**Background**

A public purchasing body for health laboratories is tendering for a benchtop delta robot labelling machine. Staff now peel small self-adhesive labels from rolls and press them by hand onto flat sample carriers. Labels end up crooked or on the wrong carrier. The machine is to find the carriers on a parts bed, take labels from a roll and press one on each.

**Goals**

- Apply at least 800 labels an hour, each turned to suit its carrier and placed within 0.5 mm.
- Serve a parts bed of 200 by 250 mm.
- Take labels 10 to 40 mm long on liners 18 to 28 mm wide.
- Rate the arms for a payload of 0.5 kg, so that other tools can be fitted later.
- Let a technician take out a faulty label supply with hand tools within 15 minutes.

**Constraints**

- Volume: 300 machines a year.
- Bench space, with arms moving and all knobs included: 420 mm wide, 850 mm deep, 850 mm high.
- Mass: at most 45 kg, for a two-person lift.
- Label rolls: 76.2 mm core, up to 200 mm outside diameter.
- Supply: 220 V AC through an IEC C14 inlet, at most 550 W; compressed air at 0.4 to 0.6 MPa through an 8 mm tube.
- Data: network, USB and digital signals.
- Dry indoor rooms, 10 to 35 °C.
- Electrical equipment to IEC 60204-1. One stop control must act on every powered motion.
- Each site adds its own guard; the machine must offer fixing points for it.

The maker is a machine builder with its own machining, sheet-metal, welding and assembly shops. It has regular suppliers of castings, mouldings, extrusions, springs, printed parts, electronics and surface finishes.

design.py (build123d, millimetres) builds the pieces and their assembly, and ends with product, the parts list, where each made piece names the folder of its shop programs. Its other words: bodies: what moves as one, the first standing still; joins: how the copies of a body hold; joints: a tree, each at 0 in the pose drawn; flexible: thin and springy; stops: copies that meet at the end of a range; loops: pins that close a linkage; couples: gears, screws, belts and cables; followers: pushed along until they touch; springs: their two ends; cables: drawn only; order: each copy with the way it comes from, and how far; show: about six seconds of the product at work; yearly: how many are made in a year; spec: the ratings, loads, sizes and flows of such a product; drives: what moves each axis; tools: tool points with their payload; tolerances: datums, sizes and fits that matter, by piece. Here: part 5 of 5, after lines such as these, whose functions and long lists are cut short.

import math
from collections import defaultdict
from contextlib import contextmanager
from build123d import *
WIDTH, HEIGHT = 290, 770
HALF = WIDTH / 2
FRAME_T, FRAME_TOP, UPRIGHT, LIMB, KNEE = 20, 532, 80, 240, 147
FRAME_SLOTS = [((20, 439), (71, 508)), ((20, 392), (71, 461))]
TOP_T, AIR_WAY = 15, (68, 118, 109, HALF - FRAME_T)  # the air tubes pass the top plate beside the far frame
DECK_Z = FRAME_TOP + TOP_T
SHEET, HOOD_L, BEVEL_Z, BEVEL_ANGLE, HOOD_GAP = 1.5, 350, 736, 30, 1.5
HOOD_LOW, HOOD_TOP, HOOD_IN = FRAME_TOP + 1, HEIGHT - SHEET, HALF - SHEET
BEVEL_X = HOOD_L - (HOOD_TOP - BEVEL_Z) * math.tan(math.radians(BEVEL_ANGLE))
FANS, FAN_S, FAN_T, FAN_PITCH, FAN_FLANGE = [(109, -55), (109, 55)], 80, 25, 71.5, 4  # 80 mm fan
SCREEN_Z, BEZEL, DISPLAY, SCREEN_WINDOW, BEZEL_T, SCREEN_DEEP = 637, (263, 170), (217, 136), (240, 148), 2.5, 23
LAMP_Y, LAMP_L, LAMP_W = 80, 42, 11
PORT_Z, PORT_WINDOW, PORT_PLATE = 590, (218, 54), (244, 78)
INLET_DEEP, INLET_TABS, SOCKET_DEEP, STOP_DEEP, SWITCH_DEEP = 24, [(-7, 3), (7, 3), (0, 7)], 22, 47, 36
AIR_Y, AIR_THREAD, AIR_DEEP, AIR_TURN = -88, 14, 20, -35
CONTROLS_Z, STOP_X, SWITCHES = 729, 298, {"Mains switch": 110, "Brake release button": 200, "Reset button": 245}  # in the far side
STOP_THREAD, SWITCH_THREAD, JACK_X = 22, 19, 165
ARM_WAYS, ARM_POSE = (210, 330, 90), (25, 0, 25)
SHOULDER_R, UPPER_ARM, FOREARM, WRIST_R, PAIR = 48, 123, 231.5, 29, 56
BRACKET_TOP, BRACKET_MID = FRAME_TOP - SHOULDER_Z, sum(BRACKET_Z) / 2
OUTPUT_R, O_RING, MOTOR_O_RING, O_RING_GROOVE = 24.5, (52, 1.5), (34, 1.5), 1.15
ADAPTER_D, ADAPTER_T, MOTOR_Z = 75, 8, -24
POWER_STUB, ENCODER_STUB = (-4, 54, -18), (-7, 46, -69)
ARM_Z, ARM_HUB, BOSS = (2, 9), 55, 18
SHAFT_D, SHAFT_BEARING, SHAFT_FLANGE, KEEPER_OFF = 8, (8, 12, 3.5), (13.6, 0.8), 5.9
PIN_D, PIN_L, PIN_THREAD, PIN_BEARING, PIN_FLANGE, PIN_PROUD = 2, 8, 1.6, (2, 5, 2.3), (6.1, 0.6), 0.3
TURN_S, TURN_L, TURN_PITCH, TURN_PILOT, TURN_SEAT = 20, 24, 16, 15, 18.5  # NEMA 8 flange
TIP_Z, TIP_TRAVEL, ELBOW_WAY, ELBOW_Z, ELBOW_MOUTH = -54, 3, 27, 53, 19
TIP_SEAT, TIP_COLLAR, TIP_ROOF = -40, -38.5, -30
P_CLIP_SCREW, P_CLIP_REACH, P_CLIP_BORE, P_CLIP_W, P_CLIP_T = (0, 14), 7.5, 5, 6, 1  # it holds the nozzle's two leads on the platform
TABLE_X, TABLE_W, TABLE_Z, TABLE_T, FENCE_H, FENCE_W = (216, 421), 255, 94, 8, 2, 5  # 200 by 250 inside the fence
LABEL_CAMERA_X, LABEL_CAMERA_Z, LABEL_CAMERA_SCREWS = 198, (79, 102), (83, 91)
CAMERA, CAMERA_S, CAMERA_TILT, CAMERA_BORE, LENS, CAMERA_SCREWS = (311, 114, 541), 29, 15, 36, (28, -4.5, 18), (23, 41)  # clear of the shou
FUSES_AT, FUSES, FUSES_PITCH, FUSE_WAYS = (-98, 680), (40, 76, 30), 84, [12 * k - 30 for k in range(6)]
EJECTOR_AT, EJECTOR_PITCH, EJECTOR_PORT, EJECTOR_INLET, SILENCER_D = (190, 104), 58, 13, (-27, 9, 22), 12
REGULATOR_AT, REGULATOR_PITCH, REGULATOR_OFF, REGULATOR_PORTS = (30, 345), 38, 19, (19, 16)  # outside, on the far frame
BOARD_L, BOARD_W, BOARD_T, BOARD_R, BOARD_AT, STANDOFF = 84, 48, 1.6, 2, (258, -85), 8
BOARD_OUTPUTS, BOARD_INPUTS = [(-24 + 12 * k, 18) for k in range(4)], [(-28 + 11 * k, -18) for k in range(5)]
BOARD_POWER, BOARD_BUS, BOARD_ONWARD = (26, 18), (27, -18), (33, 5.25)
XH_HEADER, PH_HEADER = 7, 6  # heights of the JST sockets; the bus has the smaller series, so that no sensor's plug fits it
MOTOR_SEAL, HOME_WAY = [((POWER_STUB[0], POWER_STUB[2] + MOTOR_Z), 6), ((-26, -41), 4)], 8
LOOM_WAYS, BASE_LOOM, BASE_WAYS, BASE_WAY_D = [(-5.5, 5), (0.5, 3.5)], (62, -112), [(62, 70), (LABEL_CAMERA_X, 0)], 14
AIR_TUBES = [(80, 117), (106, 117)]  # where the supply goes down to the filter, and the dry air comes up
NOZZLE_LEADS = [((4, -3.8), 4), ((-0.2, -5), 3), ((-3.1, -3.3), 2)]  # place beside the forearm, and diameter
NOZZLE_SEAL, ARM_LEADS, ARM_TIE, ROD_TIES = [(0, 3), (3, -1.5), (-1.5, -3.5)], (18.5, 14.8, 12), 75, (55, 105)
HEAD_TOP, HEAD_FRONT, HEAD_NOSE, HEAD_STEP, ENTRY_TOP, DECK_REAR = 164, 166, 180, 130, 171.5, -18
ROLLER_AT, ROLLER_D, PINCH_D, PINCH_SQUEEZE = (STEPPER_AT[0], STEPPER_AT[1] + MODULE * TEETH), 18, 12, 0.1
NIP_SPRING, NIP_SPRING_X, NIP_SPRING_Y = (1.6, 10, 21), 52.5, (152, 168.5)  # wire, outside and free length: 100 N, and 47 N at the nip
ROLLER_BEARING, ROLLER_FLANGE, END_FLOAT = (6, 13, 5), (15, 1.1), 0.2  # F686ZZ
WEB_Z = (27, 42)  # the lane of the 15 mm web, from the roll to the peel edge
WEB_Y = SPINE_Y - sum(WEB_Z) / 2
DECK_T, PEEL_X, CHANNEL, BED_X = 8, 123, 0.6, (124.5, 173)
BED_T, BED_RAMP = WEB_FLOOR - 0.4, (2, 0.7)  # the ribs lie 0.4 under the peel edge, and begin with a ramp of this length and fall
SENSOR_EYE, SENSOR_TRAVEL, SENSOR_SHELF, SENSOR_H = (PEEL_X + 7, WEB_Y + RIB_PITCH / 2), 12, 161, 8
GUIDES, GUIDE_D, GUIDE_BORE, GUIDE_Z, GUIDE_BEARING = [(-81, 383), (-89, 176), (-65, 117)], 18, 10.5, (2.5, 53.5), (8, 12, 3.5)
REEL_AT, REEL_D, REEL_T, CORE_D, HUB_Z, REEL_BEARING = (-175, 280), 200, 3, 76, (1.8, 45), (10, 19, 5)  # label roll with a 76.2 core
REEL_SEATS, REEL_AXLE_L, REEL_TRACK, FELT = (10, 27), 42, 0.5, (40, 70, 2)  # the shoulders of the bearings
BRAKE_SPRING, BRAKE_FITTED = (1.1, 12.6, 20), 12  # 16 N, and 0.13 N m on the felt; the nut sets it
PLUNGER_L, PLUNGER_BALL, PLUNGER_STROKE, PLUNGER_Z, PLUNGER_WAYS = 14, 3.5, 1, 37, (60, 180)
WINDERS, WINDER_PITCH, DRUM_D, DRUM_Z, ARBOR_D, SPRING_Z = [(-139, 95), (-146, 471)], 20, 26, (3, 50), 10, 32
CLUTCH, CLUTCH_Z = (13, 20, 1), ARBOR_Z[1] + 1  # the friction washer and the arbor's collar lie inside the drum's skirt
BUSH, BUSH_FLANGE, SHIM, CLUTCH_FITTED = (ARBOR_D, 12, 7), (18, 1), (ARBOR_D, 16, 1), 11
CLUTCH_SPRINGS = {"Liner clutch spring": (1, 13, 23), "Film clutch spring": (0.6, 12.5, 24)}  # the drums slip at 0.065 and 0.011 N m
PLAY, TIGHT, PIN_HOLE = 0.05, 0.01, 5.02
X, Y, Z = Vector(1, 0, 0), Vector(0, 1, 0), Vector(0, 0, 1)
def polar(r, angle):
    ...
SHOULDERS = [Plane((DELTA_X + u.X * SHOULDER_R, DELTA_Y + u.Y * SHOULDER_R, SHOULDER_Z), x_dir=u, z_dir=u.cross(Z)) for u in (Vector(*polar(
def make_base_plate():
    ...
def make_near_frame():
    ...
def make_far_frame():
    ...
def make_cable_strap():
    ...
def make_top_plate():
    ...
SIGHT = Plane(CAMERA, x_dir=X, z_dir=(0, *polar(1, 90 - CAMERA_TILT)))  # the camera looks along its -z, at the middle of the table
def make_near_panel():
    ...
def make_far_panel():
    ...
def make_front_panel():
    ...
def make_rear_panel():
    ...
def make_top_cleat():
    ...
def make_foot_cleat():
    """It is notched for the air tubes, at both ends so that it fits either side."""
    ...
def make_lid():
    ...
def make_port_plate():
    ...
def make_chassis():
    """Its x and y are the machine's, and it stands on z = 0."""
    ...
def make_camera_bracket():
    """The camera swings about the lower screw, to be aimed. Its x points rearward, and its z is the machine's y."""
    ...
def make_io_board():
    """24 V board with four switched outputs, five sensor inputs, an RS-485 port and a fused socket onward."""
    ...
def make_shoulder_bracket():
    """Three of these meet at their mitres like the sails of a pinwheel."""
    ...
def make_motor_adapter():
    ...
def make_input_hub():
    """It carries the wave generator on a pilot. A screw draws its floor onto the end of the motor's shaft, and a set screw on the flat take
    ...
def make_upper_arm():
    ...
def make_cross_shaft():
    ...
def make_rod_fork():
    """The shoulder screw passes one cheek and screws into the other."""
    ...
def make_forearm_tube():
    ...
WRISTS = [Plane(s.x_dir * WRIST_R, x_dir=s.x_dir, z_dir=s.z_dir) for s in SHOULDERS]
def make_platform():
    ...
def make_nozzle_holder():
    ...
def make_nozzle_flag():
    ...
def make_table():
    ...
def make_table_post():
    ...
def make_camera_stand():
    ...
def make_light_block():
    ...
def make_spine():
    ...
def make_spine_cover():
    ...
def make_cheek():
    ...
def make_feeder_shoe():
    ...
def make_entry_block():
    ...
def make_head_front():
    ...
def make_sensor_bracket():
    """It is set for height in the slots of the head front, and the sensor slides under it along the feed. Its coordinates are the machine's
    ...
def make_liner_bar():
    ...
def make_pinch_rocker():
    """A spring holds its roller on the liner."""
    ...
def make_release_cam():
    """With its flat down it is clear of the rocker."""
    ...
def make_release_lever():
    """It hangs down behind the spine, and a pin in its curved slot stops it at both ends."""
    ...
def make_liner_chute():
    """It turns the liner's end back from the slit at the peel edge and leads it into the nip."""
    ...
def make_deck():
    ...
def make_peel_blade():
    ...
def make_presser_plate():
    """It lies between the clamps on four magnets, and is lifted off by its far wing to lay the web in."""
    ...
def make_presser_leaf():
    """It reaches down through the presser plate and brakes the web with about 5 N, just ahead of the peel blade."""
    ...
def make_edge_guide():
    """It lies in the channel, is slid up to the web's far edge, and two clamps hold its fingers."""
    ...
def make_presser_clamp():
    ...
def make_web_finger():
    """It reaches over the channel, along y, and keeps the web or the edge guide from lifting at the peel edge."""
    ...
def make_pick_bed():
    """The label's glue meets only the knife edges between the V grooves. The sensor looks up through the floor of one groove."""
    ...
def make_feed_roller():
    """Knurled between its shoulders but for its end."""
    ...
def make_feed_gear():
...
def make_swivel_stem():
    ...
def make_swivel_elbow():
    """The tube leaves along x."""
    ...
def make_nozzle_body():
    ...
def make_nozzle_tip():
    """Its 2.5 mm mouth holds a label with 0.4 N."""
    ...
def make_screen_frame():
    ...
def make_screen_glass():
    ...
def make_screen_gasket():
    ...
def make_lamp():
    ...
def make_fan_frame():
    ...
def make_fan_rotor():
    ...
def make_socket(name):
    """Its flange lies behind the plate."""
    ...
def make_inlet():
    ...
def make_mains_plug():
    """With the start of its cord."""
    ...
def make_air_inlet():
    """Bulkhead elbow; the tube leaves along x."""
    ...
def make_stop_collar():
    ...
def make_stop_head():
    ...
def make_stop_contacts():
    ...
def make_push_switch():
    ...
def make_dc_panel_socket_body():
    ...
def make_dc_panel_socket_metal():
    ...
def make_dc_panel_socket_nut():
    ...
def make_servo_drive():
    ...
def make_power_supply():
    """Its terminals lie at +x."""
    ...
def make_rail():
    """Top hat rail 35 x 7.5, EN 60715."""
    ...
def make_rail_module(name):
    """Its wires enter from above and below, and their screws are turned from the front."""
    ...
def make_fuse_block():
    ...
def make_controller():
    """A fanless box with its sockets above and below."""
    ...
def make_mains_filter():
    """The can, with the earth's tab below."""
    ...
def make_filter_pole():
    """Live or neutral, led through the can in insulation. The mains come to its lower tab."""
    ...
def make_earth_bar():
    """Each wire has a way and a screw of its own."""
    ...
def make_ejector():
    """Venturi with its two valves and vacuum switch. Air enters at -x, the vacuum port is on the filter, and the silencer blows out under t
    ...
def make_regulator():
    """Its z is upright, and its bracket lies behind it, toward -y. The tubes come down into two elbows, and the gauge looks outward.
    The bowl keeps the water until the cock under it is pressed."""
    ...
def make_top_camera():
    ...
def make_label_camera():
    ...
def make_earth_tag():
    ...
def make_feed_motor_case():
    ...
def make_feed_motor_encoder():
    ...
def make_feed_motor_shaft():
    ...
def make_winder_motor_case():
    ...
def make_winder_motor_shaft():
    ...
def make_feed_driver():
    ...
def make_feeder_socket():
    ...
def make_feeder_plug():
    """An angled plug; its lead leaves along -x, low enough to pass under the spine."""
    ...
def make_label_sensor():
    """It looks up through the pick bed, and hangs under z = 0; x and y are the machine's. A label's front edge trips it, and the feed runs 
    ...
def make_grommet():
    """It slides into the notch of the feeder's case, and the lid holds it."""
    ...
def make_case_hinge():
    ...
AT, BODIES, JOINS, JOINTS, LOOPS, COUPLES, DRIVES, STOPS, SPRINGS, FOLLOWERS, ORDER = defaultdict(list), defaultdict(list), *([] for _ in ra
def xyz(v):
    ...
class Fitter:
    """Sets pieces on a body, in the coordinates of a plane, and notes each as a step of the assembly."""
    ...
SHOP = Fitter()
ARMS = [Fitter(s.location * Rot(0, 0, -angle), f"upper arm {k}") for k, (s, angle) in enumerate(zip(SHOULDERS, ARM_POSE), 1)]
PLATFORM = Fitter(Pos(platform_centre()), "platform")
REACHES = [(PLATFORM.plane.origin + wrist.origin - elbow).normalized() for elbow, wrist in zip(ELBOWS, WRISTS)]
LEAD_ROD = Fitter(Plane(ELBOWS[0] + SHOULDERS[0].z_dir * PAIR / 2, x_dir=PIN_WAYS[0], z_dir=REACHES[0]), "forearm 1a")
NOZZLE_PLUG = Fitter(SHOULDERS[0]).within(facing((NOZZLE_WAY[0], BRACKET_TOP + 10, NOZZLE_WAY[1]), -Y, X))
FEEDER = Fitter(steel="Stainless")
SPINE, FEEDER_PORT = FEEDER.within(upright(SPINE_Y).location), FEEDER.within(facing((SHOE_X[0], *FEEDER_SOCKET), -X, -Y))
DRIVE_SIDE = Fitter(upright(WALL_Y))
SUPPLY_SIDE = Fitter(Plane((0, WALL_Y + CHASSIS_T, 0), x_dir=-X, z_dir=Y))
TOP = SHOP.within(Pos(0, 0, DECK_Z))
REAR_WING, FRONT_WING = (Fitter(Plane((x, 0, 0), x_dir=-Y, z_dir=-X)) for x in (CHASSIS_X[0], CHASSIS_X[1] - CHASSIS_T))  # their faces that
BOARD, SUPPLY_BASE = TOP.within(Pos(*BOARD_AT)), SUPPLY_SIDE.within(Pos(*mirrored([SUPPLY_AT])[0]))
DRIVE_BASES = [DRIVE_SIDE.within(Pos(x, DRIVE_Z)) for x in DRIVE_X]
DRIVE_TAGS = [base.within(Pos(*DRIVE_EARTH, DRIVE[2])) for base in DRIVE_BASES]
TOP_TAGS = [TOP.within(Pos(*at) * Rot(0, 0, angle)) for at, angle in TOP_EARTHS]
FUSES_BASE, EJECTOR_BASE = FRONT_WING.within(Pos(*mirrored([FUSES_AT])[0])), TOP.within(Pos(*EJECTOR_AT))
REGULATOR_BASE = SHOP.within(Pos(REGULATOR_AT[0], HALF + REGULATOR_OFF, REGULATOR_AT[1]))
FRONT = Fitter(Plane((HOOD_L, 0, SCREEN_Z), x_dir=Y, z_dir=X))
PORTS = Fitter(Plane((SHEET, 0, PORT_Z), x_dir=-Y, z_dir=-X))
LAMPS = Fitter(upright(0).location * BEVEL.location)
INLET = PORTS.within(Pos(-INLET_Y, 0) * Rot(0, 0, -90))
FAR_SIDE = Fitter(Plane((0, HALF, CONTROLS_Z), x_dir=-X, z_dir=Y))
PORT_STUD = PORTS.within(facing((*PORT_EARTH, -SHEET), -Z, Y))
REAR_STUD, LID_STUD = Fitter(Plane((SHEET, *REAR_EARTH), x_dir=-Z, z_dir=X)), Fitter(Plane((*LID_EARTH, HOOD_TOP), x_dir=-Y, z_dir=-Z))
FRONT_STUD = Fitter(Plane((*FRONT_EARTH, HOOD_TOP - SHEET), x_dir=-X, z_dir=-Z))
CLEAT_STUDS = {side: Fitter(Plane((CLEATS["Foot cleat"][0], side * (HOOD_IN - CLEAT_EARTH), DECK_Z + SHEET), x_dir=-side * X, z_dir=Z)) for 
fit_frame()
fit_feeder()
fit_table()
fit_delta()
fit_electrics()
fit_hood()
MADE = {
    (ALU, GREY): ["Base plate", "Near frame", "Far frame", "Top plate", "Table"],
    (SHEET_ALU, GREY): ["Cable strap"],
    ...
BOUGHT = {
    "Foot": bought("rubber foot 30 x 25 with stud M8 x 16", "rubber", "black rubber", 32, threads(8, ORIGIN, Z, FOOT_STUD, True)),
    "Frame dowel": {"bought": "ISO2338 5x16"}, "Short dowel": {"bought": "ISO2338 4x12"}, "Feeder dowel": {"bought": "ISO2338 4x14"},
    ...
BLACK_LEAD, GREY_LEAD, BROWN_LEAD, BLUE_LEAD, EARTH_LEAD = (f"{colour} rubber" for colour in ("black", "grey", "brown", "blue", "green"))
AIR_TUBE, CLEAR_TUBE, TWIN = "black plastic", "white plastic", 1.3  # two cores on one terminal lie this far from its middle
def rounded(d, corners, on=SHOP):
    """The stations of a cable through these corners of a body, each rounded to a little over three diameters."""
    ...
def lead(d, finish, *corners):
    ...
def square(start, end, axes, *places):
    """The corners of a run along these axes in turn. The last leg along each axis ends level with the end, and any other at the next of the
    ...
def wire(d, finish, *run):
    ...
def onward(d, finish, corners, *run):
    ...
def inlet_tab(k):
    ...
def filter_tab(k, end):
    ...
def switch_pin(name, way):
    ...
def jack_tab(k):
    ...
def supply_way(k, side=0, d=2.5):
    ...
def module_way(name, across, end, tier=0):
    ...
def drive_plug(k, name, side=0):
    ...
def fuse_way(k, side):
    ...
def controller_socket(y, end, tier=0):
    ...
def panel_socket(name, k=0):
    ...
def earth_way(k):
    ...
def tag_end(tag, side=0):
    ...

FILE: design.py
def board_plug(at):
    return BOARD.point((*at, STANDOFF + BOARD_T + (PH_HEADER if at == BOARD_BUS else XH_HEADER) - 0.1))


def regulator_port(side):
    return REGULATOR_BASE.point((side * REGULATOR_PORTS[0], 0, REGULATOR_PORTS[1]))


def lamp_lead(side):
    return [(BEVEL_X + x, side * LAMP_Y, HOOD_TOP - z) for x, z in ((4.8, 19), (-3.7, 24))]


def chain(d, finish, plug):
    """From each drive to the next."""
    return [wire(d, finish, drive_plug(k, plug, 1), drive_plug(k + 1, plug, -1), "yxy", drive_plug(k, plug)[1] - 3 * d - 3) for k in (0, 1)]

def from_shoulder(k, part):
    """The corners from a shoulder's motor, encoder or home sensor to the upper face of the top plate."""
    (px, py, pz), (ex, ey, ez), (x, z) = POWER_STUB, ENCODER_STUB, MOTOR_SEAL[1][0]
    corners = {"motor": [(px, py, pz + MOTOR_Z)], "encoder": [(ex, ey, ez + MOTOR_Z), (ex, ey + 16, ez + MOTOR_Z), (x, ey + 16, z)], "home": [(0, 49, HOME_WAY)]}[part]
    return [Fitter(SHOULDERS[k]).point(p) for p in corners + [(corners[-1][0], BRACKET_TOP + TOP_T, corners[-1][2])]]


def through_slot(k, *shares):
    """Two corners on a slanted slot of the far frame, one inside and one over the regulator, at these shares of its length from its upper end."""
    low, high = (Vector(*end) for end in FRAME_SLOTS[k])
    return [(p.X, y, p.Y) for p, y in zip((high + (low - high) * share for share in shares), (AIR_TUBES[0][1] - 4, HALF + REGULATOR_OFF))]


def nozzle_way(k):
    return NOZZLE_PLUG.point((*NOZZLE_SEAL[k], TOP_T - 5))


def to_nozzle(k, cable, loop, *corners):
    """On from the top plate: round the first shoulder's axis, along its arm, round the outside of the elbow and down a forearm.
    From the last tie it hangs free in a service loop, through this place and way over the platform, into the bends at these corners.
    The loop is 30 or more longer than the way from that tie to the clamp, or the swivel, anywhere in the field."""
    beside_arm, ((x, y), d) = ARM_LEADS[k], NOZZLE_LEADS[k]
    shoulder, arm, clear, wrap = Fitter(SHOULDERS[0]), ARMS[0], beside_arm + 9, 3 * d + 5
    stations = [(shoulder, (22, 38, clear), (-0.7, -1, 0)), (shoulder, (-8, 6, clear), (-0.3, -1, 0)), (arm, (24, -16, clear), (1, 0.2, 0)), (arm, (ARM_TIE, 0, beside_arm), (1, 0.1, 0)),
                (arm, (UPPER_ARM - 12, wrap - 2, beside_arm + 1), (1, 0.35, 0)), (LEAD_ROD, (wrap - 1, beside_arm + 1 - PAIR / 2, 12), (-0.25, 0, 1)), *[(LEAD_ROD, (x, y, z), Z) for z in ROD_TIES], (PLATFORM, *loop)]
    free = [[on.body, on.point(p), on.way(Vector(way).normalized())] for on, p, way in stations]
    return {**cable, "through": cable["through"] + free + rounded(d, corners, PLATFORM)[1:]}


CAMERA_LEAD = [xyz(SIGHT.from_local_coords((0, 0, LENS[2] + CAMERA_S + z))) for z in (0, 16)]
CLAMP_Y, CLAMP_Z = P_CLIP_SCREW[1] + P_CLIP_REACH, BOSS / 2 + P_CLIP_T + P_CLIP_BORE / 2

# Mains, 220 V 2.5 A: inlet with 4 A fuse, filter, two-pole switch, then the 24 V supply and the contactor; the contactor feeds the three servo drives (3 A peak each).
#   Each drive has one cable to its motor and brake, with the motor's earth core, and one to its encoder.
# Earth: the inlet's goes to the earth bar, which is screwed to the bare chassis on toothed washers. From the bar one wire each goes to the filter, the supply, the three drives,
#   the port plate, the rear panel (and on to the lid) and the top plate (and from it to the two sides and the front). Each stud has bare metal under its toothed washer.
# 24 V 8.8 A from the supply to the fuse block; 6.7 A with all running, which is 76 %. Always on:
#   3 A fuse: controller 1.3 A, screen 0.4 A, and both cameras 0.3 A.  1 A fuse: both fans, 0.1 A each.
#   2 A fuse: board in the box, 0.4 A: outputs to both ejector valves and both lamps; inputs from the three shoulder sensors, the nozzle's sensor and the vacuum switch.
#   2 A fuse: safety relay and contactor's coil 0.2 A, and through the relay the drives' STO inputs and the three brakes, 0.25 A each; also the brake release.
# Switched by the safety relay's third contact:
#   1 A fuse: nozzle driver, 0.6 A, to the nozzle motor.
#   3 A fuse: feeder, 2.5 A, with RS-485 in one cable, through its plug. Its board (1.5 A fuse) switches both winders, 0.4 A each, reads the label sensor,
#   and passes power (2 A fuse) and bus to the feed driver.
# The stop button's two contacts open the safety relay. That takes away both STO channels of each drive and the brakes' 24 V, so the brakes fall in,
#   drops the contactor, and cuts the switched group: all seven drives. The relay closes again only by the reset button, and only if the contactor's mirror contact has closed.
# Brake release: while its button is held, each of its three contacts puts 24 V on one brake, past the safety relay and the drive's own brake relay. The drives stay dead,
#   the reducers keep the arms from falling, and a hand moves them. Without mains, 24 V 1 A from outside is plugged into the jack, whose contact then cuts off the feed from the fuse block.
# Air, 5 bar: inlet, filter regulator outside on the far frame, ejector, nozzle. Its bowl keeps the water. The ejector's silencer blows out under the top plate.
# The single cores of the mains are drawn; every other line is one sheathed cable with all its cores.
#   The leads to the panels have plugs, and 150 mm to spare so that a panel can be stood beside the box; neither is drawn
CABLES = [
    # Mains
    wire(2.5, BROWN_LEAD, inlet_tab(0), filter_tab(0, -1), "xyxz", 60),  # inlet to filter, live
    wire(2.5, BLUE_LEAD, inlet_tab(1), filter_tab(1, -1), "xyxz", 60),  # inlet to filter, neutral
    wire(2.5, BROWN_LEAD, filter_tab(0, 1), switch_pin("Mains switch", X), "zxyzxy", 746, 66, 82),  # filter to switch, live
    wire(2.5, BLUE_LEAD, filter_tab(1, 1), switch_pin("Mains switch", Y), "zxyzxy", 750, 66, 92),  # filter to switch, neutral
    wire(2.5, BROWN_LEAD, switch_pin("Mains switch", -Y), supply_way(8, 1), "yxzx", 74),  # switch to supply, live
    wire(2.5, BLUE_LEAD, switch_pin("Mains switch", -X), supply_way(7, 1), "yxzx", 68),  # switch to supply, neutral
    wire(2.5, BROWN_LEAD, supply_way(8, -1), module_way("Contactor", -17.5, 1), "xyxzyz", 78, 95, 744),  # on to the contactor, live
    wire(2.5, BLUE_LEAD, supply_way(7, -1), module_way("Contactor", -3.5, 1), "xyxzyz", 78, 95, 744),  # on to the contactor, neutral
    wire(5.5, GREY_LEAD, module_way("Contactor", -10.5, -1), drive_plug(2, "mains", 1), "zxyzxy", 602, 294, -136),  # contactor to third drive, live and neutral
    *chain(5.5, GREY_LEAD, "mains"),
    # Earth
    wire(2.5, EARTH_LEAD, inlet_tab(2), earth_way(8), "xyz"),  # inlet to earth bar
    wire(2.5, EARTH_LEAD, earth_way(6), tag_end(PORT_STUD), "zyzyxz", 594, -38, 632),  # port plate
    wire(2.5, EARTH_LEAD, earth_way(7), filter_tab(2, -1), "zxzxyz", 586, 38, 602),  # mains filter
    wire(2.5, EARTH_LEAD, earth_way(0), supply_way(6), "zyxzx", 628, 42),  # supply
    wire(2.5, EARTH_LEAD, earth_way(5), tag_end(DRIVE_TAGS[0]), "zxyxyx", 36, -126, 110),  # first drive
    wire(2.5, EARTH_LEAD, earth_way(4), tag_end(DRIVE_TAGS[1]), "zxyxyx", 30, -136, 160),  # second drive
    wire(2.5, EARTH_LEAD, earth_way(3), tag_end(DRIVE_TAGS[2]), "zxyxyx", 42, 70, 222),  # third drive
    wire(2.5, EARTH_LEAD, earth_way(2), tag_end(TOP_TAGS[0]), "zxyzy", 584, 86),  # top plate
    wire(2.5, EARTH_LEAD, earth_way(1), tag_end(REAR_STUD, -1), "zyxz", 633),  # rear panel
    wire(2.5, EARTH_LEAD, tag_end(REAR_STUD, 1), tag_end(LID_STUD), "zyzyxzy", 643, 125, 746, -45),  # on to the lid
    wire(2.5, EARTH_LEAD, tag_end(TOP_TAGS[1]), tag_end(CLEAT_STUDS[1]), "xzyzyx", 8, 568, 100),  # top plate to far panel
    wire(2.5, EARTH_LEAD, tag_end(TOP_TAGS[2], -1), tag_end(CLEAT_STUDS[-1]), "xzxzx", 305, 568, 184),  # top plate to near panel
    wire(2.5, EARTH_LEAD, tag_end(TOP_TAGS[2], 1), tag_end(FRONT_STUD), "xzyxzyx", 312, 748, -94, 274),  # top plate to front panel
    # 24 V
    wire(5, BLACK_LEAD, supply_way(2, d=5), FUSES_BASE.point((13, -FUSES[1] / 2, FUSES[2] - 10)), "xzxyz", 68, 582),  # supply to fuse block
    wire(4, BLACK_LEAD, fuse_way(5, -1), controller_socket(-60, 1), "yzyxyz", -38, 756, -12),  # fuse block to controller
    wire(4, BLACK_LEAD, fuse_way(0, 1), board_plug(BOARD_POWER), "yzxyxz", -136, 602, 258),  # fuse block to board
    wire(2.5, BLACK_LEAD, fuse_way(4, -1), (FANS[1][0] + FAN_S / 2, 25, HOOD_TOP - FAN_T + 2), "yxyzx", -42, 216),  # fuse block to far fan
    wire(2.5, BLACK_LEAD, fuse_way(4, 1), (FANS[0][0] + FAN_S / 2, -25, HOOD_TOP - FAN_T + 2), "yzxyx", -128, 276),  # fuse block to near fan
    wire(4, BLACK_LEAD, fuse_way(2, -1), module_way("Nozzle driver", 7, 1), "yxzxyz", -48, 274, 720),  # fuse block, switched group, to nozzle driver
    onward(3, BLACK_LEAD, lamp_lead(-1), board_plug(BOARD_OUTPUTS[2]), "xzyxyz", 288, 624, -100),  # near lamp
    onward(3, BLACK_LEAD, lamp_lead(1), board_plug(BOARD_OUTPUTS[3]), "xzxyz", 304, 588),  # far lamp
    wire(2, BLACK_LEAD, EJECTOR_BASE.point((-16, 0, 58)), board_plug(BOARD_OUTPUTS[0]), "zxzyz", 622, 590),  # vacuum valve
    wire(2, BLACK_LEAD, EJECTOR_BASE.point((-4, 0, 58)), board_plug(BOARD_OUTPUTS[1]), "zyzxyz", 614, 120, 590),  # blow-off valve
    wire(2, BLACK_LEAD, EJECTOR_BASE.point((-12, -15, 25)), board_plug(BOARD_INPUTS[4]), "yzxyxz", 64, 586, 222),  # vacuum switch
    # Stop circuit
    wire(5, BLACK_LEAD, fuse_way(3, -1), module_way("Safety relay", -7, 1), "yzxz", 728),  # fuse block to safety relay: its supply, and out and back for the switched group
    wire(4, BLACK_LEAD, FAR_SIDE.point((13 - STOP_X, -5, 2 - STOP_DEEP)), module_way("Safety relay", 7, 1, 2), "yxzyz", 80, 750),  # stop button to safety relay, two channels
    wire(3, BLACK_LEAD, switch_pin("Reset button", -Y), module_way("Safety relay", 0, 1, 2), "yxzxyz", 84, 212, 746),  # reset button to safety relay
    wire(3, BLACK_LEAD, module_way("Safety relay", 7, -1, 2), module_way("Contactor", 17.5, -1), "zyzxyz", 586, 18, 606),  # safety relay to the contactor's coil, and back through its mirror contact
    wire(4, BLACK_LEAD, module_way("Safety relay", -7, -1), drive_plug(2, "safety", 1), "zyzyxy", 594, -68, -112),  # safety relay to third drive: both STO channels, and 24 V for the brake
    *chain(4, BLACK_LEAD, "safety"),
    wire(3, BLACK_LEAD, module_way("Safety relay", -7, 1, 2), controller_socket(-20, 1), "zxyxyz", 738, 66, -40),  # the relay's signal contact to the controller
    # Brake release
    wire(3, BLACK_LEAD, fuse_way(3, 1), jack_tab(2), "yxzyzyzy", -130, 712, 54, 754, 80),  # fuse block to the jack, past the safety relay
    wire(3, BLACK_LEAD, jack_tab(1), switch_pin("Brake release button", X), "yzxzy", 96, 704),  # jack to button
    wire(4, BLACK_LEAD, switch_pin("Brake release button", -X), drive_plug(2, "brake", 1), "yzxzyzxy", 94, 700, 154, 750, -130),  # button to third drive: a core for each brake, and the return
    *chain(4, BLACK_LEAD, "brake"),
    # Signals
    wire(3.5, BLACK_LEAD, panel_socket("Signal socket"), controller_socket(7, -1, 1), "xz"),
    wire(3.5, BLACK_LEAD, panel_socket("Network socket"), controller_socket(41, -1, 1), "xz"),
    wire(3.5, BLACK_LEAD, panel_socket("Video socket"), controller_socket(24, -1, 1), "xyz"),
    wire(3.5, BLACK_LEAD, panel_socket("USB socket", 1), controller_socket(41, -1), "xzxyz", 50, 612),
    wire(3.5, BLACK_LEAD, panel_socket("USB socket"), controller_socket(24, -1), "xyxz", 52),
    wire(4, GREY_LEAD, controller_socket(-60, -1), drive_plug(0, "bus", -1), "zyxyzxy", 624, -90, 58, -126),  # controller to first drive
    *chain(4, GREY_LEAD, "bus"),
    wire(3, GREY_LEAD, controller_socket(-40, 1), board_plug(BOARD_BUS), "zxyzxyz", 734, 60, -136, 624),  # controller to board
    wire(3, GREY_LEAD, controller_socket(0, 1), module_way("Nozzle driver", -7, 1), "zyxyxz", 738, -20, 62),  # controller to nozzle driver
    wire(3, GREY_LEAD, controller_socket(-20, 1, 1), fuse_way(1, -1), "zyzxzyzy", 734, 0, 756, 688, -24),  # controller to the fuse block's through terminals, bus for the feeder
    wire(5, BLACK_LEAD, controller_socket(40, 1), FRONT.point((100, 20, -SCREEN_DEEP)), "zyzx", 740),  # screen
    onward(4, GREY_LEAD, CAMERA_LEAD, controller_socket(20, 1), "zxzyxz", 712, 60, 738),  # top camera
    # Shoulders
    onward(5.5, BLACK_LEAD, from_shoulder(0, "motor"), drive_plug(0, "motor"), "zyxy", -136),  # motor and brake 1
    onward(3.5, BLACK_LEAD, from_shoulder(0, "encoder"), drive_plug(0, "encoder"), "zxyzy", 556, -110),  # encoder 1
    onward(2, BLACK_LEAD, from_shoulder(0, "home"), board_plug(BOARD_INPUTS[0]), "zyxzyxz", 554, -26, 216, 574),  # home sensor 1
    onward(5.5, BLACK_LEAD, from_shoulder(1, "motor"), drive_plug(1, "motor"), "zyxyzy", 560, -46, -118),  # motor and brake 2
    onward(3.5, BLACK_LEAD, from_shoulder(1, "encoder"), drive_plug(1, "encoder"), "zyxzy", 572, -110),  # encoder 2
    onward(2, BLACK_LEAD, from_shoulder(1, "home"), board_plug(BOARD_INPUTS[1]), "zxzyz", 554, 574),  # home sensor 2
    onward(5.5, BLACK_LEAD, from_shoulder(2, "motor"), drive_plug(2, "motor"), "zxzxyzxy", 560, 268, 596, 232, -116),  # motor and brake 3
    onward(3.5, BLACK_LEAD, from_shoulder(2, "encoder"), drive_plug(2, "encoder"), "zyxyzy", 566, -16, -118),  # encoder 3
    onward(2, BLACK_LEAD, from_shoulder(2, "home"), board_plug(BOARD_INPUTS[2]), "zxyz", 574),  # home sensor 3
    # Feeder
    lead(5, BLACK_LEAD, *square(fuse_way(1, 1), (24.5, -108, 515), "yzxyxyz", -136, 724, 58, -76), (13, -120.5, 480), (13, -120.5, 115),
         (56.5, -112, 65), (56.5, -112, 17), (56.5, -70, 20.5), (56.5, -15, 20.5), (62, 35, 17), (62, 70, 17), (62, 70, 58), (20, 70, 50), (-88, 70, 50),
         (-88, -2, 50)),  # fuse block, switched group, to the feeder's plug: 24 V and bus
    lead(3.5, BLACK_LEAD, *square(controller_socket(-42, -1), (30.5, -108, 515), "zyzxzxyz", 608, -66, 584, 54, 558), (19, -120.5, 480), (19, -120.5, 115),
         (62.5, -112, 65), (62.5, -112, 17), (62.5, -70, 20.5), (62.5, 0, 20.5), (LABEL_CAMERA_X, 0, 20.5), (LABEL_CAMERA_X, 0, 79)),  # label camera
    lead(5, BLACK_LEAD, (-70, -10, 56), (-30, -10, 54), (-30, 15, 49), (-30, 47, 49), (-62, 47, 60), (-85, 37.5, 66), (-205, 37.5, 66), (-205, 37.5, 365), (-205, 44, 449.5),
         (-244.1, 44, 449.5), (-244.1, 16, 449.5)),  # its socket to its board
    lead(3, BLACK_LEAD, (-240.4, -0.5, 457), (-242.9, 10, 457.4), (-242.9, 37.5, 457.4), (-198.5, 37.5, 457.4), (-198.5, 37.5, 73), (-10, 37.5, 73), (26, 37.5, 84),
         (26, 12, 84), (16, 12, 84)),  # board to feed driver: 24 V and bus
    lead(3, BLACK_LEAD, (16, -10, 76), (26, -10, 80), (31, -23.5, 96), (41, -23.5, 97.5)),  # driver to stepper
    lead(3, BLACK_LEAD, (-139, 93, 95), (-139, 107, 95), (-165, 100, 135), (-216, 37.5, 190), (-216, 37.5, 401.1), (-251.8, 37.5, 401.1), (-251.8, 19, 401.1),
         (-249.3, 13.5, 400.7)),  # lower winder
    lead(3, BLACK_LEAD, (-146, 93, 471), (-146, 104, 471), (-168, 104, 471), (-168, 46, 471), (-168, 46, 412.9), (-249.9, 46, 412.9), (-249.9, 19, 412.9),
         (-247.4, 13.5, 412.5)),  # upper winder
    lead(2, BLACK_LEAD, (SENSOR_EYE[0] + 5, -2, SENSOR_SHELF - SHEET - SENSOR_H), (SENSOR_EYE[0] + 5, -2, 130), (140, 12, 112), (140, 36, 112), (110, 36, 60),
         (-211, 36, 60), (-211, 36, 429.7), (-247.2, 36, 429.7), (-247.2, 5, 429.7), (-251.4, -17, 403), (-249.3, -22.5, 396.6)),  # label sensor
    lead(1.5, GREY_LEAD, (-245.1, 16, 449.6), (-244.8, -15, 451.6), (-240.6, -22.5, 450.9)),  # bus pair, on to its socket
    # Air
    lead(6, AIR_TUBE, PORTS.point((-AIR_Y, 0, -AIR_DEEP)), (42, AIR_Y, PORT_Z), (42, -52, 568), (42, AIR_TUBES[0][1], 568), (*AIR_TUBES[0], 568), (*AIR_TUBES[0], FRAME_TOP - 10),
         *through_slot(0, 0.3, 1.18), regulator_port(-1)),  # inlet to filter regulator
    lead(6, AIR_TUBE, regulator_port(1), *through_slot(1, 0, 0.43)[::-1], (*AIR_TUBES[1], FRAME_TOP - 30), (*AIR_TUBES[1], DECK_Z + EJECTOR_INLET[2]), EJECTOR_BASE.point(EJECTOR_INLET)),  # on to the ejector
    # Nozzle: vacuum, motor and home sensor
    to_nozzle(0, wire(4, CLEAR_TUBE, EJECTOR_BASE.point((EJECTOR_PORT, 0, 56)), nozzle_way(0), "zxzyxz", 618, 230, 564), ((21, -13, 91), (0.9, 1, 0.8)),
              *[(*polar(r, ELBOW_WAY), ELBOW_Z + z) for r, z in ((ELBOW_MOUTH + 18, 22), (ELBOW_MOUTH + 18, 0), (ELBOW_MOUTH, 0))]),
    to_nozzle(1, wire(3, BLACK_LEAD, module_way("Nozzle driver", 0, -1), nozzle_way(1), "zyxz", 558), ((-11, -7, 54), (0.6, 1, -0.6)),
              (-17, CLAMP_Y + 1, 32), (-17, CLAMP_Y + 1, CLAMP_Z), (25, CLAMP_Y + 1, CLAMP_Z), (25, 0, CLAMP_Z), (TURN_S / 2 + 4, 0, CLAMP_Z)),
    to_nozzle(2, wire(2, BLACK_LEAD, board_plug(BOARD_INPUTS[3]), nozzle_way(2), "zxzyz", 576, 552), ((-1, 32, 71), (0.9, 1, -0.2)),
              (12, CLAMP_Y - 1.5, 34), (12, CLAMP_Y - 1.5, CLAMP_Z), (-10, CLAMP_Y - 1.5, CLAMP_Z), (-20, 14, 22), (-20, 3.5, 22)),
]


def reach(x, y, z, turn=0, press=0):
    """The joints' values that put the nozzle's tip there."""
    move = {"nozzle turn": turn, "swivel": -turn, "nozzle spring": press}
    for n, (shoulder, wrist, pose) in enumerate(zip(SHOULDERS, WRISTS, ARM_POSE), 1):
        p = shoulder.to_local_coords(Vector(x, y, z - TIP_Z - press) + wrist.origin)
        span = math.hypot(p.X, p.Y)
        move[f"shoulder {n}"] = round(math.degrees(math.atan2(-p.Y, p.X) - math.acos((UPPER_ARM ** 2 + p.length ** 2 - FOREARM ** 2) / (2 * UPPER_ARM * span))) - pose, 2)
    return move


def feed(labels):
    """The web moves on by 20 mm a label."""
    turns = lambda d: round(math.degrees(20 * labels / (d / 2)))
    return {"feed": -turns(ROLLER_D), "winder 1": turns(DRUM_D), "winder 2": turns(DRUM_D), "supply reel": -turns(REEL_D), **{f"guide roller {n}": turns(GUIDE_D) for n in (1, 2, 3)}}


def cycle(label, place, turn):
    """Waits high over the feeder, where the top camera sees the whole table. Then picks a label, lifts it clear of the bed, shows it to the label camera, turns it and presses it on a part."""
    over_pick, before_bed = reach(*PICK[:2], PICK[2] + CLEARANCE), reach(LABEL_CAMERA_X, 0, PICK[2] + CLEARANCE)
    return [{"move": before_bed, "seconds": 0.4}, {"move": {**reach(*PICK[:2], WAIT_Z), **feed(label)}, "seconds": 0.6}, {"move": over_pick, "seconds": 0.25},
            {"move": reach(*PICK, press=1), "seconds": 0.3}, {"move": over_pick, "seconds": 0.25}, {"move": before_bed, "seconds": 0.4},
            {"move": reach(LABEL_CAMERA_X, 0, PICK[2]), "seconds": 0.3}, {"move": reach(*place, PART_TOP + CLEARANCE, turn), "seconds": 0.55},
            {"move": reach(*place, PART_TOP, turn, 2), "seconds": 0.3}, {"move": reach(*place, PICK[2], turn), "seconds": 0.35}]


PICK, PART_TOP, CLEARANCE, WAIT_Z = (PEEL_X + 7, WEB_Y, HEAD_TOP + BED_T + 0.1), TABLE_Z + TABLE_T + 4, 25, 235
SHOW = cycle(1, (300, -45), 180) + cycle(2, (330, 50), -90) + [{"move": reach(*PLATFORM.point((0, 0, TIP_Z))), "seconds": 0.5}]


def copies(piece, shape):
    return [place * shape for place in AT[piece]]


if __name__ == "__main__":
    assembly = Compound(children=[
        *copies("Base plate", make_base_plate()),  # Base plate
        *copies("Foot", make_foot()),  # Foot
        *copies("Near frame", make_near_frame()),  # Near frame
        *copies("Frame dowel", make_pin(5, 16)),  # Frame dowel
        *copies("Cable strap", make_cable_strap()),  # Cable strap
        *copies("Far frame", make_far_frame()),  # Far frame
        *copies("Top plate", make_top_plate()),  # Top plate
        *copies("Cable clip", make_cable_clip()),  # Cable clip
        *copies("Base grommet", make_ring(10, BASE_WAY_D + 0.8, 6)),  # Base grommet
        *copies("Spine", make_spine()),  # Spine
        *copies("Spine cover", make_spine_cover()),  # Spine cover
        *copies("Feed motor", make_feed_motor_case()),  # Feed motor
        *copies("Feed motor encoder", make_feed_motor_encoder()),  # Feed motor encoder
        *copies("Feed motor shaft", make_feed_motor_shaft()),  # Feed motor shaft
        *copies("Roller bearing outer ring", make_outer_ring(ROLLER_BEARING, ROLLER_FLANGE)),  # Roller bearing outer ring
        *copies("Roller bearing inner ring", make_inner_ring(ROLLER_BEARING)),  # Roller bearing inner ring
        *copies("Feed roller", make_feed_roller()),  # Feed roller
        *copies("Pinch roller pin", make_pin(4, 28)),  # Pinch roller pin
        *copies("Pinch roller", make_ring(4 + PLAY, PINCH_D, WEB_Z[1] - WEB_Z[0] - 1)),  # Pinch roller
        *copies("Feed gear", make_feed_gear()),  # Feed gear
        *copies("Gear guard", make_gear_guard()),  # Gear guard
        *copies("Rocker pin", make_pin(5, 60)),  # Rocker pin
        *copies("Short dowel", make_pin(4, 12)),  # Short dowel
        *copies("Release cam", make_release_cam()),  # Release cam
        *copies("Release lever", make_release_lever()),  # Release lever
        *copies("Large washer M4", make_ring(4.3, 12, 1)),  # Large washer M4
        *copies("Pinch rocker", make_pinch_rocker()),  # Pinch rocker
        *copies("Nip spring", make_spring(NIP_SPRING, NIP_SPRING_Y[1] - NIP_SPRING_Y[0])),  # Nip spring
        *copies("Feeder shoe", make_feeder_shoe()),  # Feeder shoe
        *copies("Feeder dowel", make_pin(4, 14)),  # Feeder dowel
        *copies("Feed driver", make_feed_driver()),  # Feed driver
        *copies("Entry block", make_entry_block()),  # Entry block
        *copies("Head front", make_head_front()),  # Head front
        *copies("Label sensor", make_label_sensor()),  # Label sensor
        *copies("Sensor bracket", make_sensor_bracket()),  # Sensor bracket
        *copies("Liner bar", make_liner_bar()),  # Liner bar
        *copies("Liner chute", make_liner_chute()),  # Liner chute
        *copies("Cheek", make_cheek()),  # Cheek
        *copies("Deck", make_deck()),  # Deck
        *copies("Peel blade", make_peel_blade()),  # Peel blade
        *copies("Presser plate", make_presser_plate()),  # Presser plate
        *copies("Presser leaf", make_presser_leaf()),  # Presser leaf
        *copies("Nut M2", make_nut(2, 4, 1.6)),  # Nut M2
        *copies("Magnet", make_magnet()),  # Magnet
        *copies("Edge guide", make_edge_guide()),  # Edge guide
        *copies("Presser clamp", make_presser_clamp()),  # Presser clamp
        *copies("Web finger", make_web_finger()),  # Web finger
        *copies("Pick bed", make_pick_bed()),  # Pick bed
        *copies("Feeder socket", make_feeder_socket()),  # Feeder socket
        *copies("Feeder plug", make_feeder_plug()),  # Feeder plug
        *copies("Guide axle", make_guide_axle()),  # Guide axle
        *copies("Guide roller", make_guide_roller()),  # Guide roller
        *copies("Guide bearing outer ring", make_outer_ring(GUIDE_BEARING)),  # Guide bearing outer ring
        *copies("Guide bearing inner ring", make_inner_ring(GUIDE_BEARING)),  # Guide bearing inner ring
        *copies("Guide collar", make_guide_collar()),  # Guide collar
        *copies("Washer", make_ring(4.3, 9, 0.8)),  # Washer
        *copies("Reel axle", make_reel_axle()),  # Reel axle
        *copies("Drag felt", make_ring(*FELT)),  # Drag felt
        *copies("Reel hub", make_reel_hub()),  # Reel hub
        *copies("Reel bearing outer ring", make_outer_ring(REEL_BEARING, deep=REEL_TRACK)),  # Reel bearing outer ring
        *copies("Reel bearing inner ring", make_inner_ring(REEL_BEARING, deep=REEL_TRACK)),  # Reel bearing inner ring
        *copies("Reel face", make_reel_face()),  # Reel face
        *copies("Reel cap", make_reel_cap()),  # Reel cap
        *copies("Lock ring", make_lock_ring()),  # Lock ring
        *copies("Flange collar", make_flange_collar()),  # Flange collar
        *copies("Reel flange", make_reel_flange()),  # Reel flange
        *copies("Plunger body", make_plunger_body()),  # Plunger body
        *copies("Plunger ball", make_plunger_ball()),  # Plunger ball
        *copies("Plunger spring", make_ring(2.2, 3.2, PLUNGER_L + PLUNGER_STROKE - PLUNGER_BALL - 2)),  # Plunger spring
        *copies("Brake spring", make_spring(BRAKE_SPRING, BRAKE_FITTED)),  # Brake spring
        *copies("Lock nut M5", make_lock_nut()),  # Lock nut M5
        *copies("Winder motor", make_winder_motor_case()),  # Winder motor
        *copies("Winder motor shaft", make_winder_motor_shaft()),  # Winder motor shaft
        *copies("Winder arbor", make_winder_arbor()),  # Winder arbor
        *copies("Friction washer", make_ring(*CLUTCH)),  # Friction washer
        *copies("Winder drum", make_winder_drum()),  # Winder drum
        *copies("Drum bush", make_bush()),  # Drum bush
        *copies("Drum sleeve", make_ring(*BUSH)),  # Drum sleeve
        *copies("Clutch shim", make_ring(*SHIM)),  # Clutch shim
        *copies("Liner clutch spring", make_spring(CLUTCH_SPRINGS["Liner clutch spring"], CLUTCH_FITTED)),  # Liner clutch spring
        *copies("Film clutch spring", make_spring(CLUTCH_SPRINGS["Film clutch spring"], CLUTCH_FITTED)),  # Film clutch spring
        *copies("Large washer M5", make_ring(5.3, 15, 1)),  # Large washer M5
        *copies("Winder clasp", make_winder_clasp()),  # Winder clasp
        *copies("Film flange", make_film_flange()),  # Film flange
        *copies("Film collar", make_film_collar()),  # Film collar
        *copies("Feeder case", make_feeder_case()),  # Feeder case
        *copies("IO board", make_io_board()),  # IO board
        *copies("Cable grommet", make_grommet()),  # Cable grommet
        *copies("Case lid", make_case_lid()),  # Case lid
        *copies("Case hinge", make_case_hinge()),  # Case hinge
        *copies("Camera stand", make_camera_stand()),  # Camera stand
        *copies("Label camera", make_label_camera()),  # Label camera
        *copies("Light block", make_light_block()),  # Light block
        *copies("Ring light", make_ring(14, 24.9, 4)),  # Ring light
        *copies("Table post", make_table_post()),  # Table post
        *copies("Table", make_table()),  # Table
        *copies("Shoulder bracket", make_shoulder_bracket()),  # Shoulder bracket
        *copies("Reducer housing", make_reducer_housing()),  # Reducer housing
        *copies("Reducer output", make_reducer_output()),  # Reducer output
        *copies("Wave generator", make_wave_generator()),  # Wave generator
        *copies("Input hub", make_input_hub()),  # Input hub

        *copies("Reducer seal", make_ring(2 * OUTPUT_R - 0.6, 53, 2)),  # Reducer seal
        *copies("Reducer O-ring", make_o_ring(*O_RING)),  # Reducer O-ring
        *copies("Motor adapter", make_motor_adapter()),  # Motor adapter
        *copies("Motor O-ring", make_o_ring(*MOTOR_O_RING)),  # Motor O-ring
        *copies("Servo motor", make_servo_case()),  # Servo motor
        *copies("Servo rotor", make_servo_rotor()),  # Servo rotor
        *copies("Upper arm", make_upper_arm()),  # Upper arm
        *copies("Home sensor", make_home_sensor()),  # Home sensor
        *copies("Cross shaft bearing outer ring", make_outer_ring(SHAFT_BEARING, SHAFT_FLANGE)),  # Cross shaft bearing outer ring
        *copies("Cross shaft bearing inner ring", make_inner_ring(SHAFT_BEARING)),  # Cross shaft bearing inner ring
        *copies("Cross shaft", make_cross_shaft()),  # Cross shaft
        *copies("Snap ring", make_snap_ring()),  # Snap ring
        *copies("Fork bearing outer ring", make_outer_ring(PIN_BEARING, PIN_FLANGE)),  # Fork bearing outer ring
        *copies("Fork bearing inner ring", make_inner_ring(PIN_BEARING, PIN_PROUD)),  # Fork bearing inner ring
        *copies("Motor cable seal", make_motor_cable_seal()),  # Motor cable seal
        *copies("Forearm tube", make_forearm_tube()),  # Forearm tube
        *copies("Rod fork", make_rod_fork()),  # Rod fork
        *copies("Tube pin", make_pin(1.5, 6)),  # Tube pin
        *copies("Fork screw", make_fork_screw()),  # Fork screw
        *copies("Platform", make_platform()),  # Platform
        *copies("Nozzle motor", make_turn_motor_case()),  # Nozzle motor
        *copies("Nozzle motor shaft", make_turn_motor_shaft()),  # Nozzle motor shaft
        *copies("Nozzle flag", make_nozzle_flag()),  # Nozzle flag
        *copies("Swivel stem", make_swivel_stem()),  # Swivel stem
        *copies("Swivel elbow", make_swivel_elbow()),  # Swivel elbow
        *copies("Nozzle home sensor", make_turn_sensor()),  # Nozzle home sensor
        *copies("Nozzle holder", make_nozzle_holder()),  # Nozzle holder
        *copies("Nozzle body", make_nozzle_body()),  # Nozzle body
        *copies("Nozzle tip", make_nozzle_tip()),  # Nozzle tip
        *copies("Nozzle spring", make_ring(4.6, 5.6, TIP_ROOF - TIP_COLLAR)),  # Nozzle spring
        *copies("Loom seal", make_loom_seal()),  # Loom seal
        *copies("Nozzle cable seal", make_nozzle_cable_seal()),  # Nozzle cable seal
        *copies("Air tube seal", make_air_tube_seal()),  # Air tube seal
        *copies("Platform cable clamp", make_p_clip()),  # Platform cable clamp
        *copies("Arm tie", make_arm_tie()),  # Arm tie
        *copies("Forearm tie", make_forearm_tie()),  # Forearm tie
        *copies("Chassis", make_chassis()),  # Chassis
        *copies("Clinch nut M4", make_clinch_nut(4)),  # Clinch nut M4
        *copies("Clinch nut M3", make_clinch_nut(3)),  # Clinch nut M3
        *copies("Servo drive", make_servo_drive()),  # Servo drive
        *copies("Toothed lock washer", make_ring(4.3, 8, 0.5)),  # Toothed lock washer
        *copies("Earth tag", make_earth_tag()),  # Earth tag
        *copies("Power supply", make_power_supply()),  # Power supply
        *copies("Fuse block", make_fuse_block()),  # Fuse block
        *copies("Mains filter", make_mains_filter()),  # Mains filter
        *copies("Mains filter pole", make_filter_pole()),  # Mains filter pole
        *copies("Earth bar", make_earth_bar()),  # Earth bar
        *copies("Rail stud", make_stud(8)),  # Rail stud
        *copies("Rail", make_rail()),  # Rail
        *copies("Contactor", make_rail_module("Contactor")),  # Contactor
        *copies("Safety relay", make_rail_module("Safety relay")),  # Safety relay
        *copies("Vision controller", make_controller()),  # Vision controller
        *copies("Nozzle driver", make_rail_module("Nozzle driver")),  # Nozzle driver
        *copies("Ejector", make_ejector()),  # Ejector
        *copies("Filter regulator", make_regulator()),  # Filter regulator
        *copies("Standoff", make_standoff()),  # Standoff
        *copies("Camera bracket", make_camera_bracket()),  # Camera bracket
        *copies("Top camera", make_top_camera()),  # Top camera
        *copies("Near panel", make_near_panel()),  # Near panel
        *copies("Front panel", make_front_panel()),  # Front panel
        *copies("Rear panel", make_rear_panel()),  # Rear panel
        *copies("Clinch stud", make_stud(10)),  # Clinch stud
        *copies("Far panel", make_far_panel()),  # Far panel
        *copies("Top cleat", make_top_cleat()),  # Top cleat
        *copies("Foot cleat", make_foot_cleat()),  # Foot cleat
        *copies("Screen", make_screen_frame()),  # Screen
        *copies("Screen gasket", make_screen_gasket()),  # Screen gasket
        *copies("Screen glass", make_screen_glass()),  # Screen glass
        *copies("Nut M3", make_nut(3, 5.5, 2.4)),  # Nut M3
        *copies("Status lamp", make_lamp()),  # Status lamp
        *copies("Port plate", make_port_plate()),  # Port plate
        *copies("Nut M4", make_nut(4, 7, 3.2)),  # Nut M4
        *copies("USB socket", make_socket("USB socket")),  # USB socket
        *copies("Video socket", make_socket("Video socket")),  # Video socket
        *copies("Network socket", make_socket("Network socket")),  # Network socket
        *copies("Signal socket", make_socket("Signal socket")),  # Signal socket
        *copies("Mains inlet", make_inlet()),  # Mains inlet
        *copies("Air inlet", make_air_inlet()),  # Air inlet
        *copies("Air inlet nut", make_nut(AIR_THREAD, 17, 4)),  # Air inlet nut
        *copies("Stop button collar", make_stop_collar()),  # Stop button collar
        *copies("Stop button head", make_stop_head()),  # Stop button head
        *copies("Stop button nut", make_ring(STOP_THREAD, 29, 6)),  # Stop button nut
        *copies("Stop button contacts", make_stop_contacts()),  # Stop button contacts
        *copies("Mains switch", make_push_switch()),  # Mains switch
        *copies("Mains switch nut", make_nut(SWITCH_THREAD, 22, 3)),  # Mains switch nut
        *copies("Reset button", make_push_switch()),  # Reset button
        *copies("Reset button nut", make_nut(SWITCH_THREAD, 22, 3)),  # Reset button nut
        *copies("Brake release button", make_push_switch()),  # Brake release button
        *copies("Brake release button nut", make_nut(SWITCH_THREAD, 22, 3)),  # Brake release button nut
        *copies("Brake release jack", make_dc_panel_socket_body()),  # Brake release jack
        *copies("Brake release jack contacts", make_dc_panel_socket_metal()),  # Brake release jack contacts
        *copies("Brake release jack nut", make_dc_panel_socket_nut()),  # Brake release jack nut
        *copies("Lid", make_lid()),  # Lid
        *copies("Fan frame", make_fan_frame()),  # Fan frame
        *copies("Fan rotor", make_fan_rotor()),  # Fan rotor
        *copies("Mains plug", make_mains_plug()),  # Mains plug
        *copies("Black button screw M3x5", make_screw("Button", 3, 5)),  # Black button screw M3x5
        *copies("Black button screw M3x6", make_screw("Button", 3, 6)),  # Black button screw M3x6
        *copies("Black button screw M3x6, thread lock", make_screw("Button", 3, 6)),  # Black button screw M3x6, thread lock
        *copies("Stainless button screw M3x6", make_screw("Button", 3, 6)),  # Stainless button screw M3x6
        *copies("Black button screw M3x8", make_screw("Button", 3, 8)),  # Black button screw M3x8
        *copies("Black button screw M3x8, thread lock", make_screw("Button", 3, 8)),  # Black button screw M3x8, thread lock
        *copies("Stainless button screw M3x8", make_screw("Button", 3, 8)),  # Stainless button screw M3x8
        *copies("Black button screw M3x10, thread lock", make_screw("Button", 3, 10)),  # Black button screw M3x10, thread lock
        *copies("Black button screw M3x12, thread lock", make_screw("Button", 3, 12)),  # Black button screw M3x12, thread lock
        *copies("Stainless button screw M3x12", make_screw("Button", 3, 12)),  # Stainless button screw M3x12
        *copies("Stainless button screw M3x20", make_screw("Button", 3, 20)),  # Stainless button screw M3x20
        *copies("Black button screw M4x6", make_screw("Button", 4, 6)),  # Black button screw M4x6
        *copies("Stainless button screw M4x6, thread lock", make_screw("Button", 4, 6)),  # Stainless button screw M4x6, thread lock
        *copies("Black button screw M4x8", make_screw("Button", 4, 8)),  # Black button screw M4x8
        *copies("Stainless button screw M4x8, thread lock", make_screw("Button", 4, 8)),  # Stainless button screw M4x8, thread lock
        *copies("Black button screw M4x10", make_screw("Button", 4, 10)),  # Black button screw M4x10
        *copies("Black cap screw M2x5, thread lock", make_screw("Cap", 2, 5)),  # Black cap screw M2x5, thread lock
        *copies("Black cap screw M3x6", make_screw("Cap", 3, 6)),  # Black cap screw M3x6
        *copies("Stainless cap screw M3x6", make_screw("Cap", 3, 6)),  # Stainless cap screw M3x6
        *copies("Black cap screw M3x8", make_screw("Cap", 3, 8)),  # Black cap screw M3x8
        *copies("Stainless cap screw M3x8", make_screw("Cap", 3, 8)),  # Stainless cap screw M3x8
        *copies("Black cap screw M3x10, thread lock", make_screw("Cap", 3, 10)),  # Black cap screw M3x10, thread lock
        *copies("Stainless cap screw M3x10", make_screw("Cap", 3, 10)),  # Stainless cap screw M3x10
        *copies("Black cap screw M3x12", make_screw("Cap", 3, 12)),  # Black cap screw M3x12
        *copies("Black cap screw M3x16", make_screw("Cap", 3, 16)),  # Black cap screw M3x16
        *copies("Black cap screw M3x16, thread lock", make_screw("Cap", 3, 16)),  # Black cap screw M3x16, thread lock
        *copies("Black cap screw M4x6", make_screw("Cap", 4, 6)),  # Black cap screw M4x6
        *copies("Black cap screw M4x8", make_screw("Cap", 4, 8)),  # Black cap screw M4x8
        *copies("Black cap screw M4x10", make_screw("Cap", 4, 10)),  # Black cap screw M4x10
        *copies("Black cap screw M4x12", make_screw("Cap", 4, 12)),  # Black cap screw M4x12
        *copies("Black cap screw M4x12, thread lock", make_screw("Cap", 4, 12)),  # Black cap screw M4x12, thread lock
        *copies("Stainless cap screw M4x12", make_screw("Cap", 4, 12)),  # Stainless cap screw M4x12
        *copies("Black cap screw M4x16", make_screw("Cap", 4, 16)),  # Black cap screw M4x16
        *copies("Stainless cap screw M4x16", make_screw("Cap", 4, 16)),  # Stainless cap screw M4x16
        *copies("Black cap screw M5x20", make_screw("Cap", 5, 20)),  # Black cap screw M5x20
        *copies("Black cap screw M5x20, thread lock", make_screw("Cap", 5, 20)),  # Black cap screw M5x20, thread lock
        *copies("Black cap screw M6x20", make_screw("Cap", 6, 20)),  # Black cap screw M6x20
        *copies("Stainless cap screw M6x20", make_screw("Cap", 6, 20)),  # Stainless cap screw M6x20
        *copies("Black cap screw M6x25", make_screw("Cap", 6, 25)),  # Black cap screw M6x25
        *copies("Stainless countersunk screw M2x5", make_screw("Countersunk", 2, 5)),  # Stainless countersunk screw M2x5
        *copies("Black countersunk screw M3x6", make_screw("Countersunk", 3, 6)),  # Black countersunk screw M3x6
        *copies("Stainless countersunk screw M3x6", make_screw("Countersunk", 3, 6)),  # Stainless countersunk screw M3x6
        *copies("Stainless countersunk screw M3x8", make_screw("Countersunk", 3, 8)),  # Stainless countersunk screw M3x8
        *copies("Stainless countersunk screw M3x12", make_screw("Countersunk", 3, 12)),  # Stainless countersunk screw M3x12
        *copies("Black countersunk screw M5x16", make_screw("Countersunk", 5, 16)),  # Black countersunk screw M5x16
        *copies("Black pan screw M2x5, thread lock", make_screw("Pan", 2, 5)),  # Black pan screw M2x5, thread lock
        *copies("Stainless pan screw M2x6", make_screw("Pan", 2, 6)),  # Stainless pan screw M2x6
        *copies("Black set screw M3x3, thread lock", make_screw("Set", 3, 3)),  # Black set screw M3x3, thread lock
        *copies("Stainless set screw M3x3", make_screw("Set", 3, 3)),  # Stainless set screw M3x3
        *copies("Black set screw M3x4, thread lock", make_screw("Set", 3, 4)),  # Black set screw M3x4, thread lock
        *copies("Black set screw M3x6, thread lock", make_screw("Set", 3, 6)),  # Black set screw M3x6, thread lock
        *copies("Stainless set screw M3x6, thread lock", make_screw("Set", 3, 6)),  # Stainless set screw M3x6, thread lock
        *copies("Stainless set screw M3x10", make_screw("Set", 3, 10)),  # Stainless set screw M3x10
        *copies("Stainless set screw M5x25, thread lock", make_screw("Set", 5, 25)),  # Stainless set screw M5x25, thread lock
    ])

product = {
    "name": "Benchtop delta robot labelling machine",
    "yearly": 300,
    "pieces": {**{piece: {"folder": piece.lower().replace(" ", "_"), "material": material, "finish": finish, **({"flexible": True} if "spring" in material else {})}
                  for (material, finish), pieces in MADE.items() for piece in pieces}, **BOUGHT},
    "bodies": dict(BODIES),
    "joins": JOINS,
    "joints": JOINTS,
    "loops": LOOPS,
    "couples": COUPLES,
    "followers": FOLLOWERS,
    "stops": STOPS,
    "springs": SPRINGS,
    "drives": DRIVES,
    "tools": [{"on": "Nozzle tip-1", "at": PLATFORM.point((0, 0, TIP_Z)), "payload_kg": 0.5}],  # the arms' rating, estimated; this nozzle lifts only labels
    "cables": CABLES,
    "order": ORDER,
    "show": SHOW,
    # The programs bring these dowel holes to size; the reamer is run through each pair again once it is screwed up
    "tolerances": {"together": [["Spine", "Feeder shoe"], ["Cheek", "Feeder shoe"], ["Top plate", "Shoulder bracket"]]},
    "spec": {"size": [None, None, HEIGHT], "grams": 40000, "volts": 220, "watts": 550,
             "flows": [{"of": "air", "bar": 0.8, "in": PLATFORM.point((0, 0, TIP_Z + 1)), "out": PLATFORM.point((*polar(ELBOW_MOUTH - 1, ELBOW_WAY), ELBOW_Z)), "bore": 1.5}]},
}
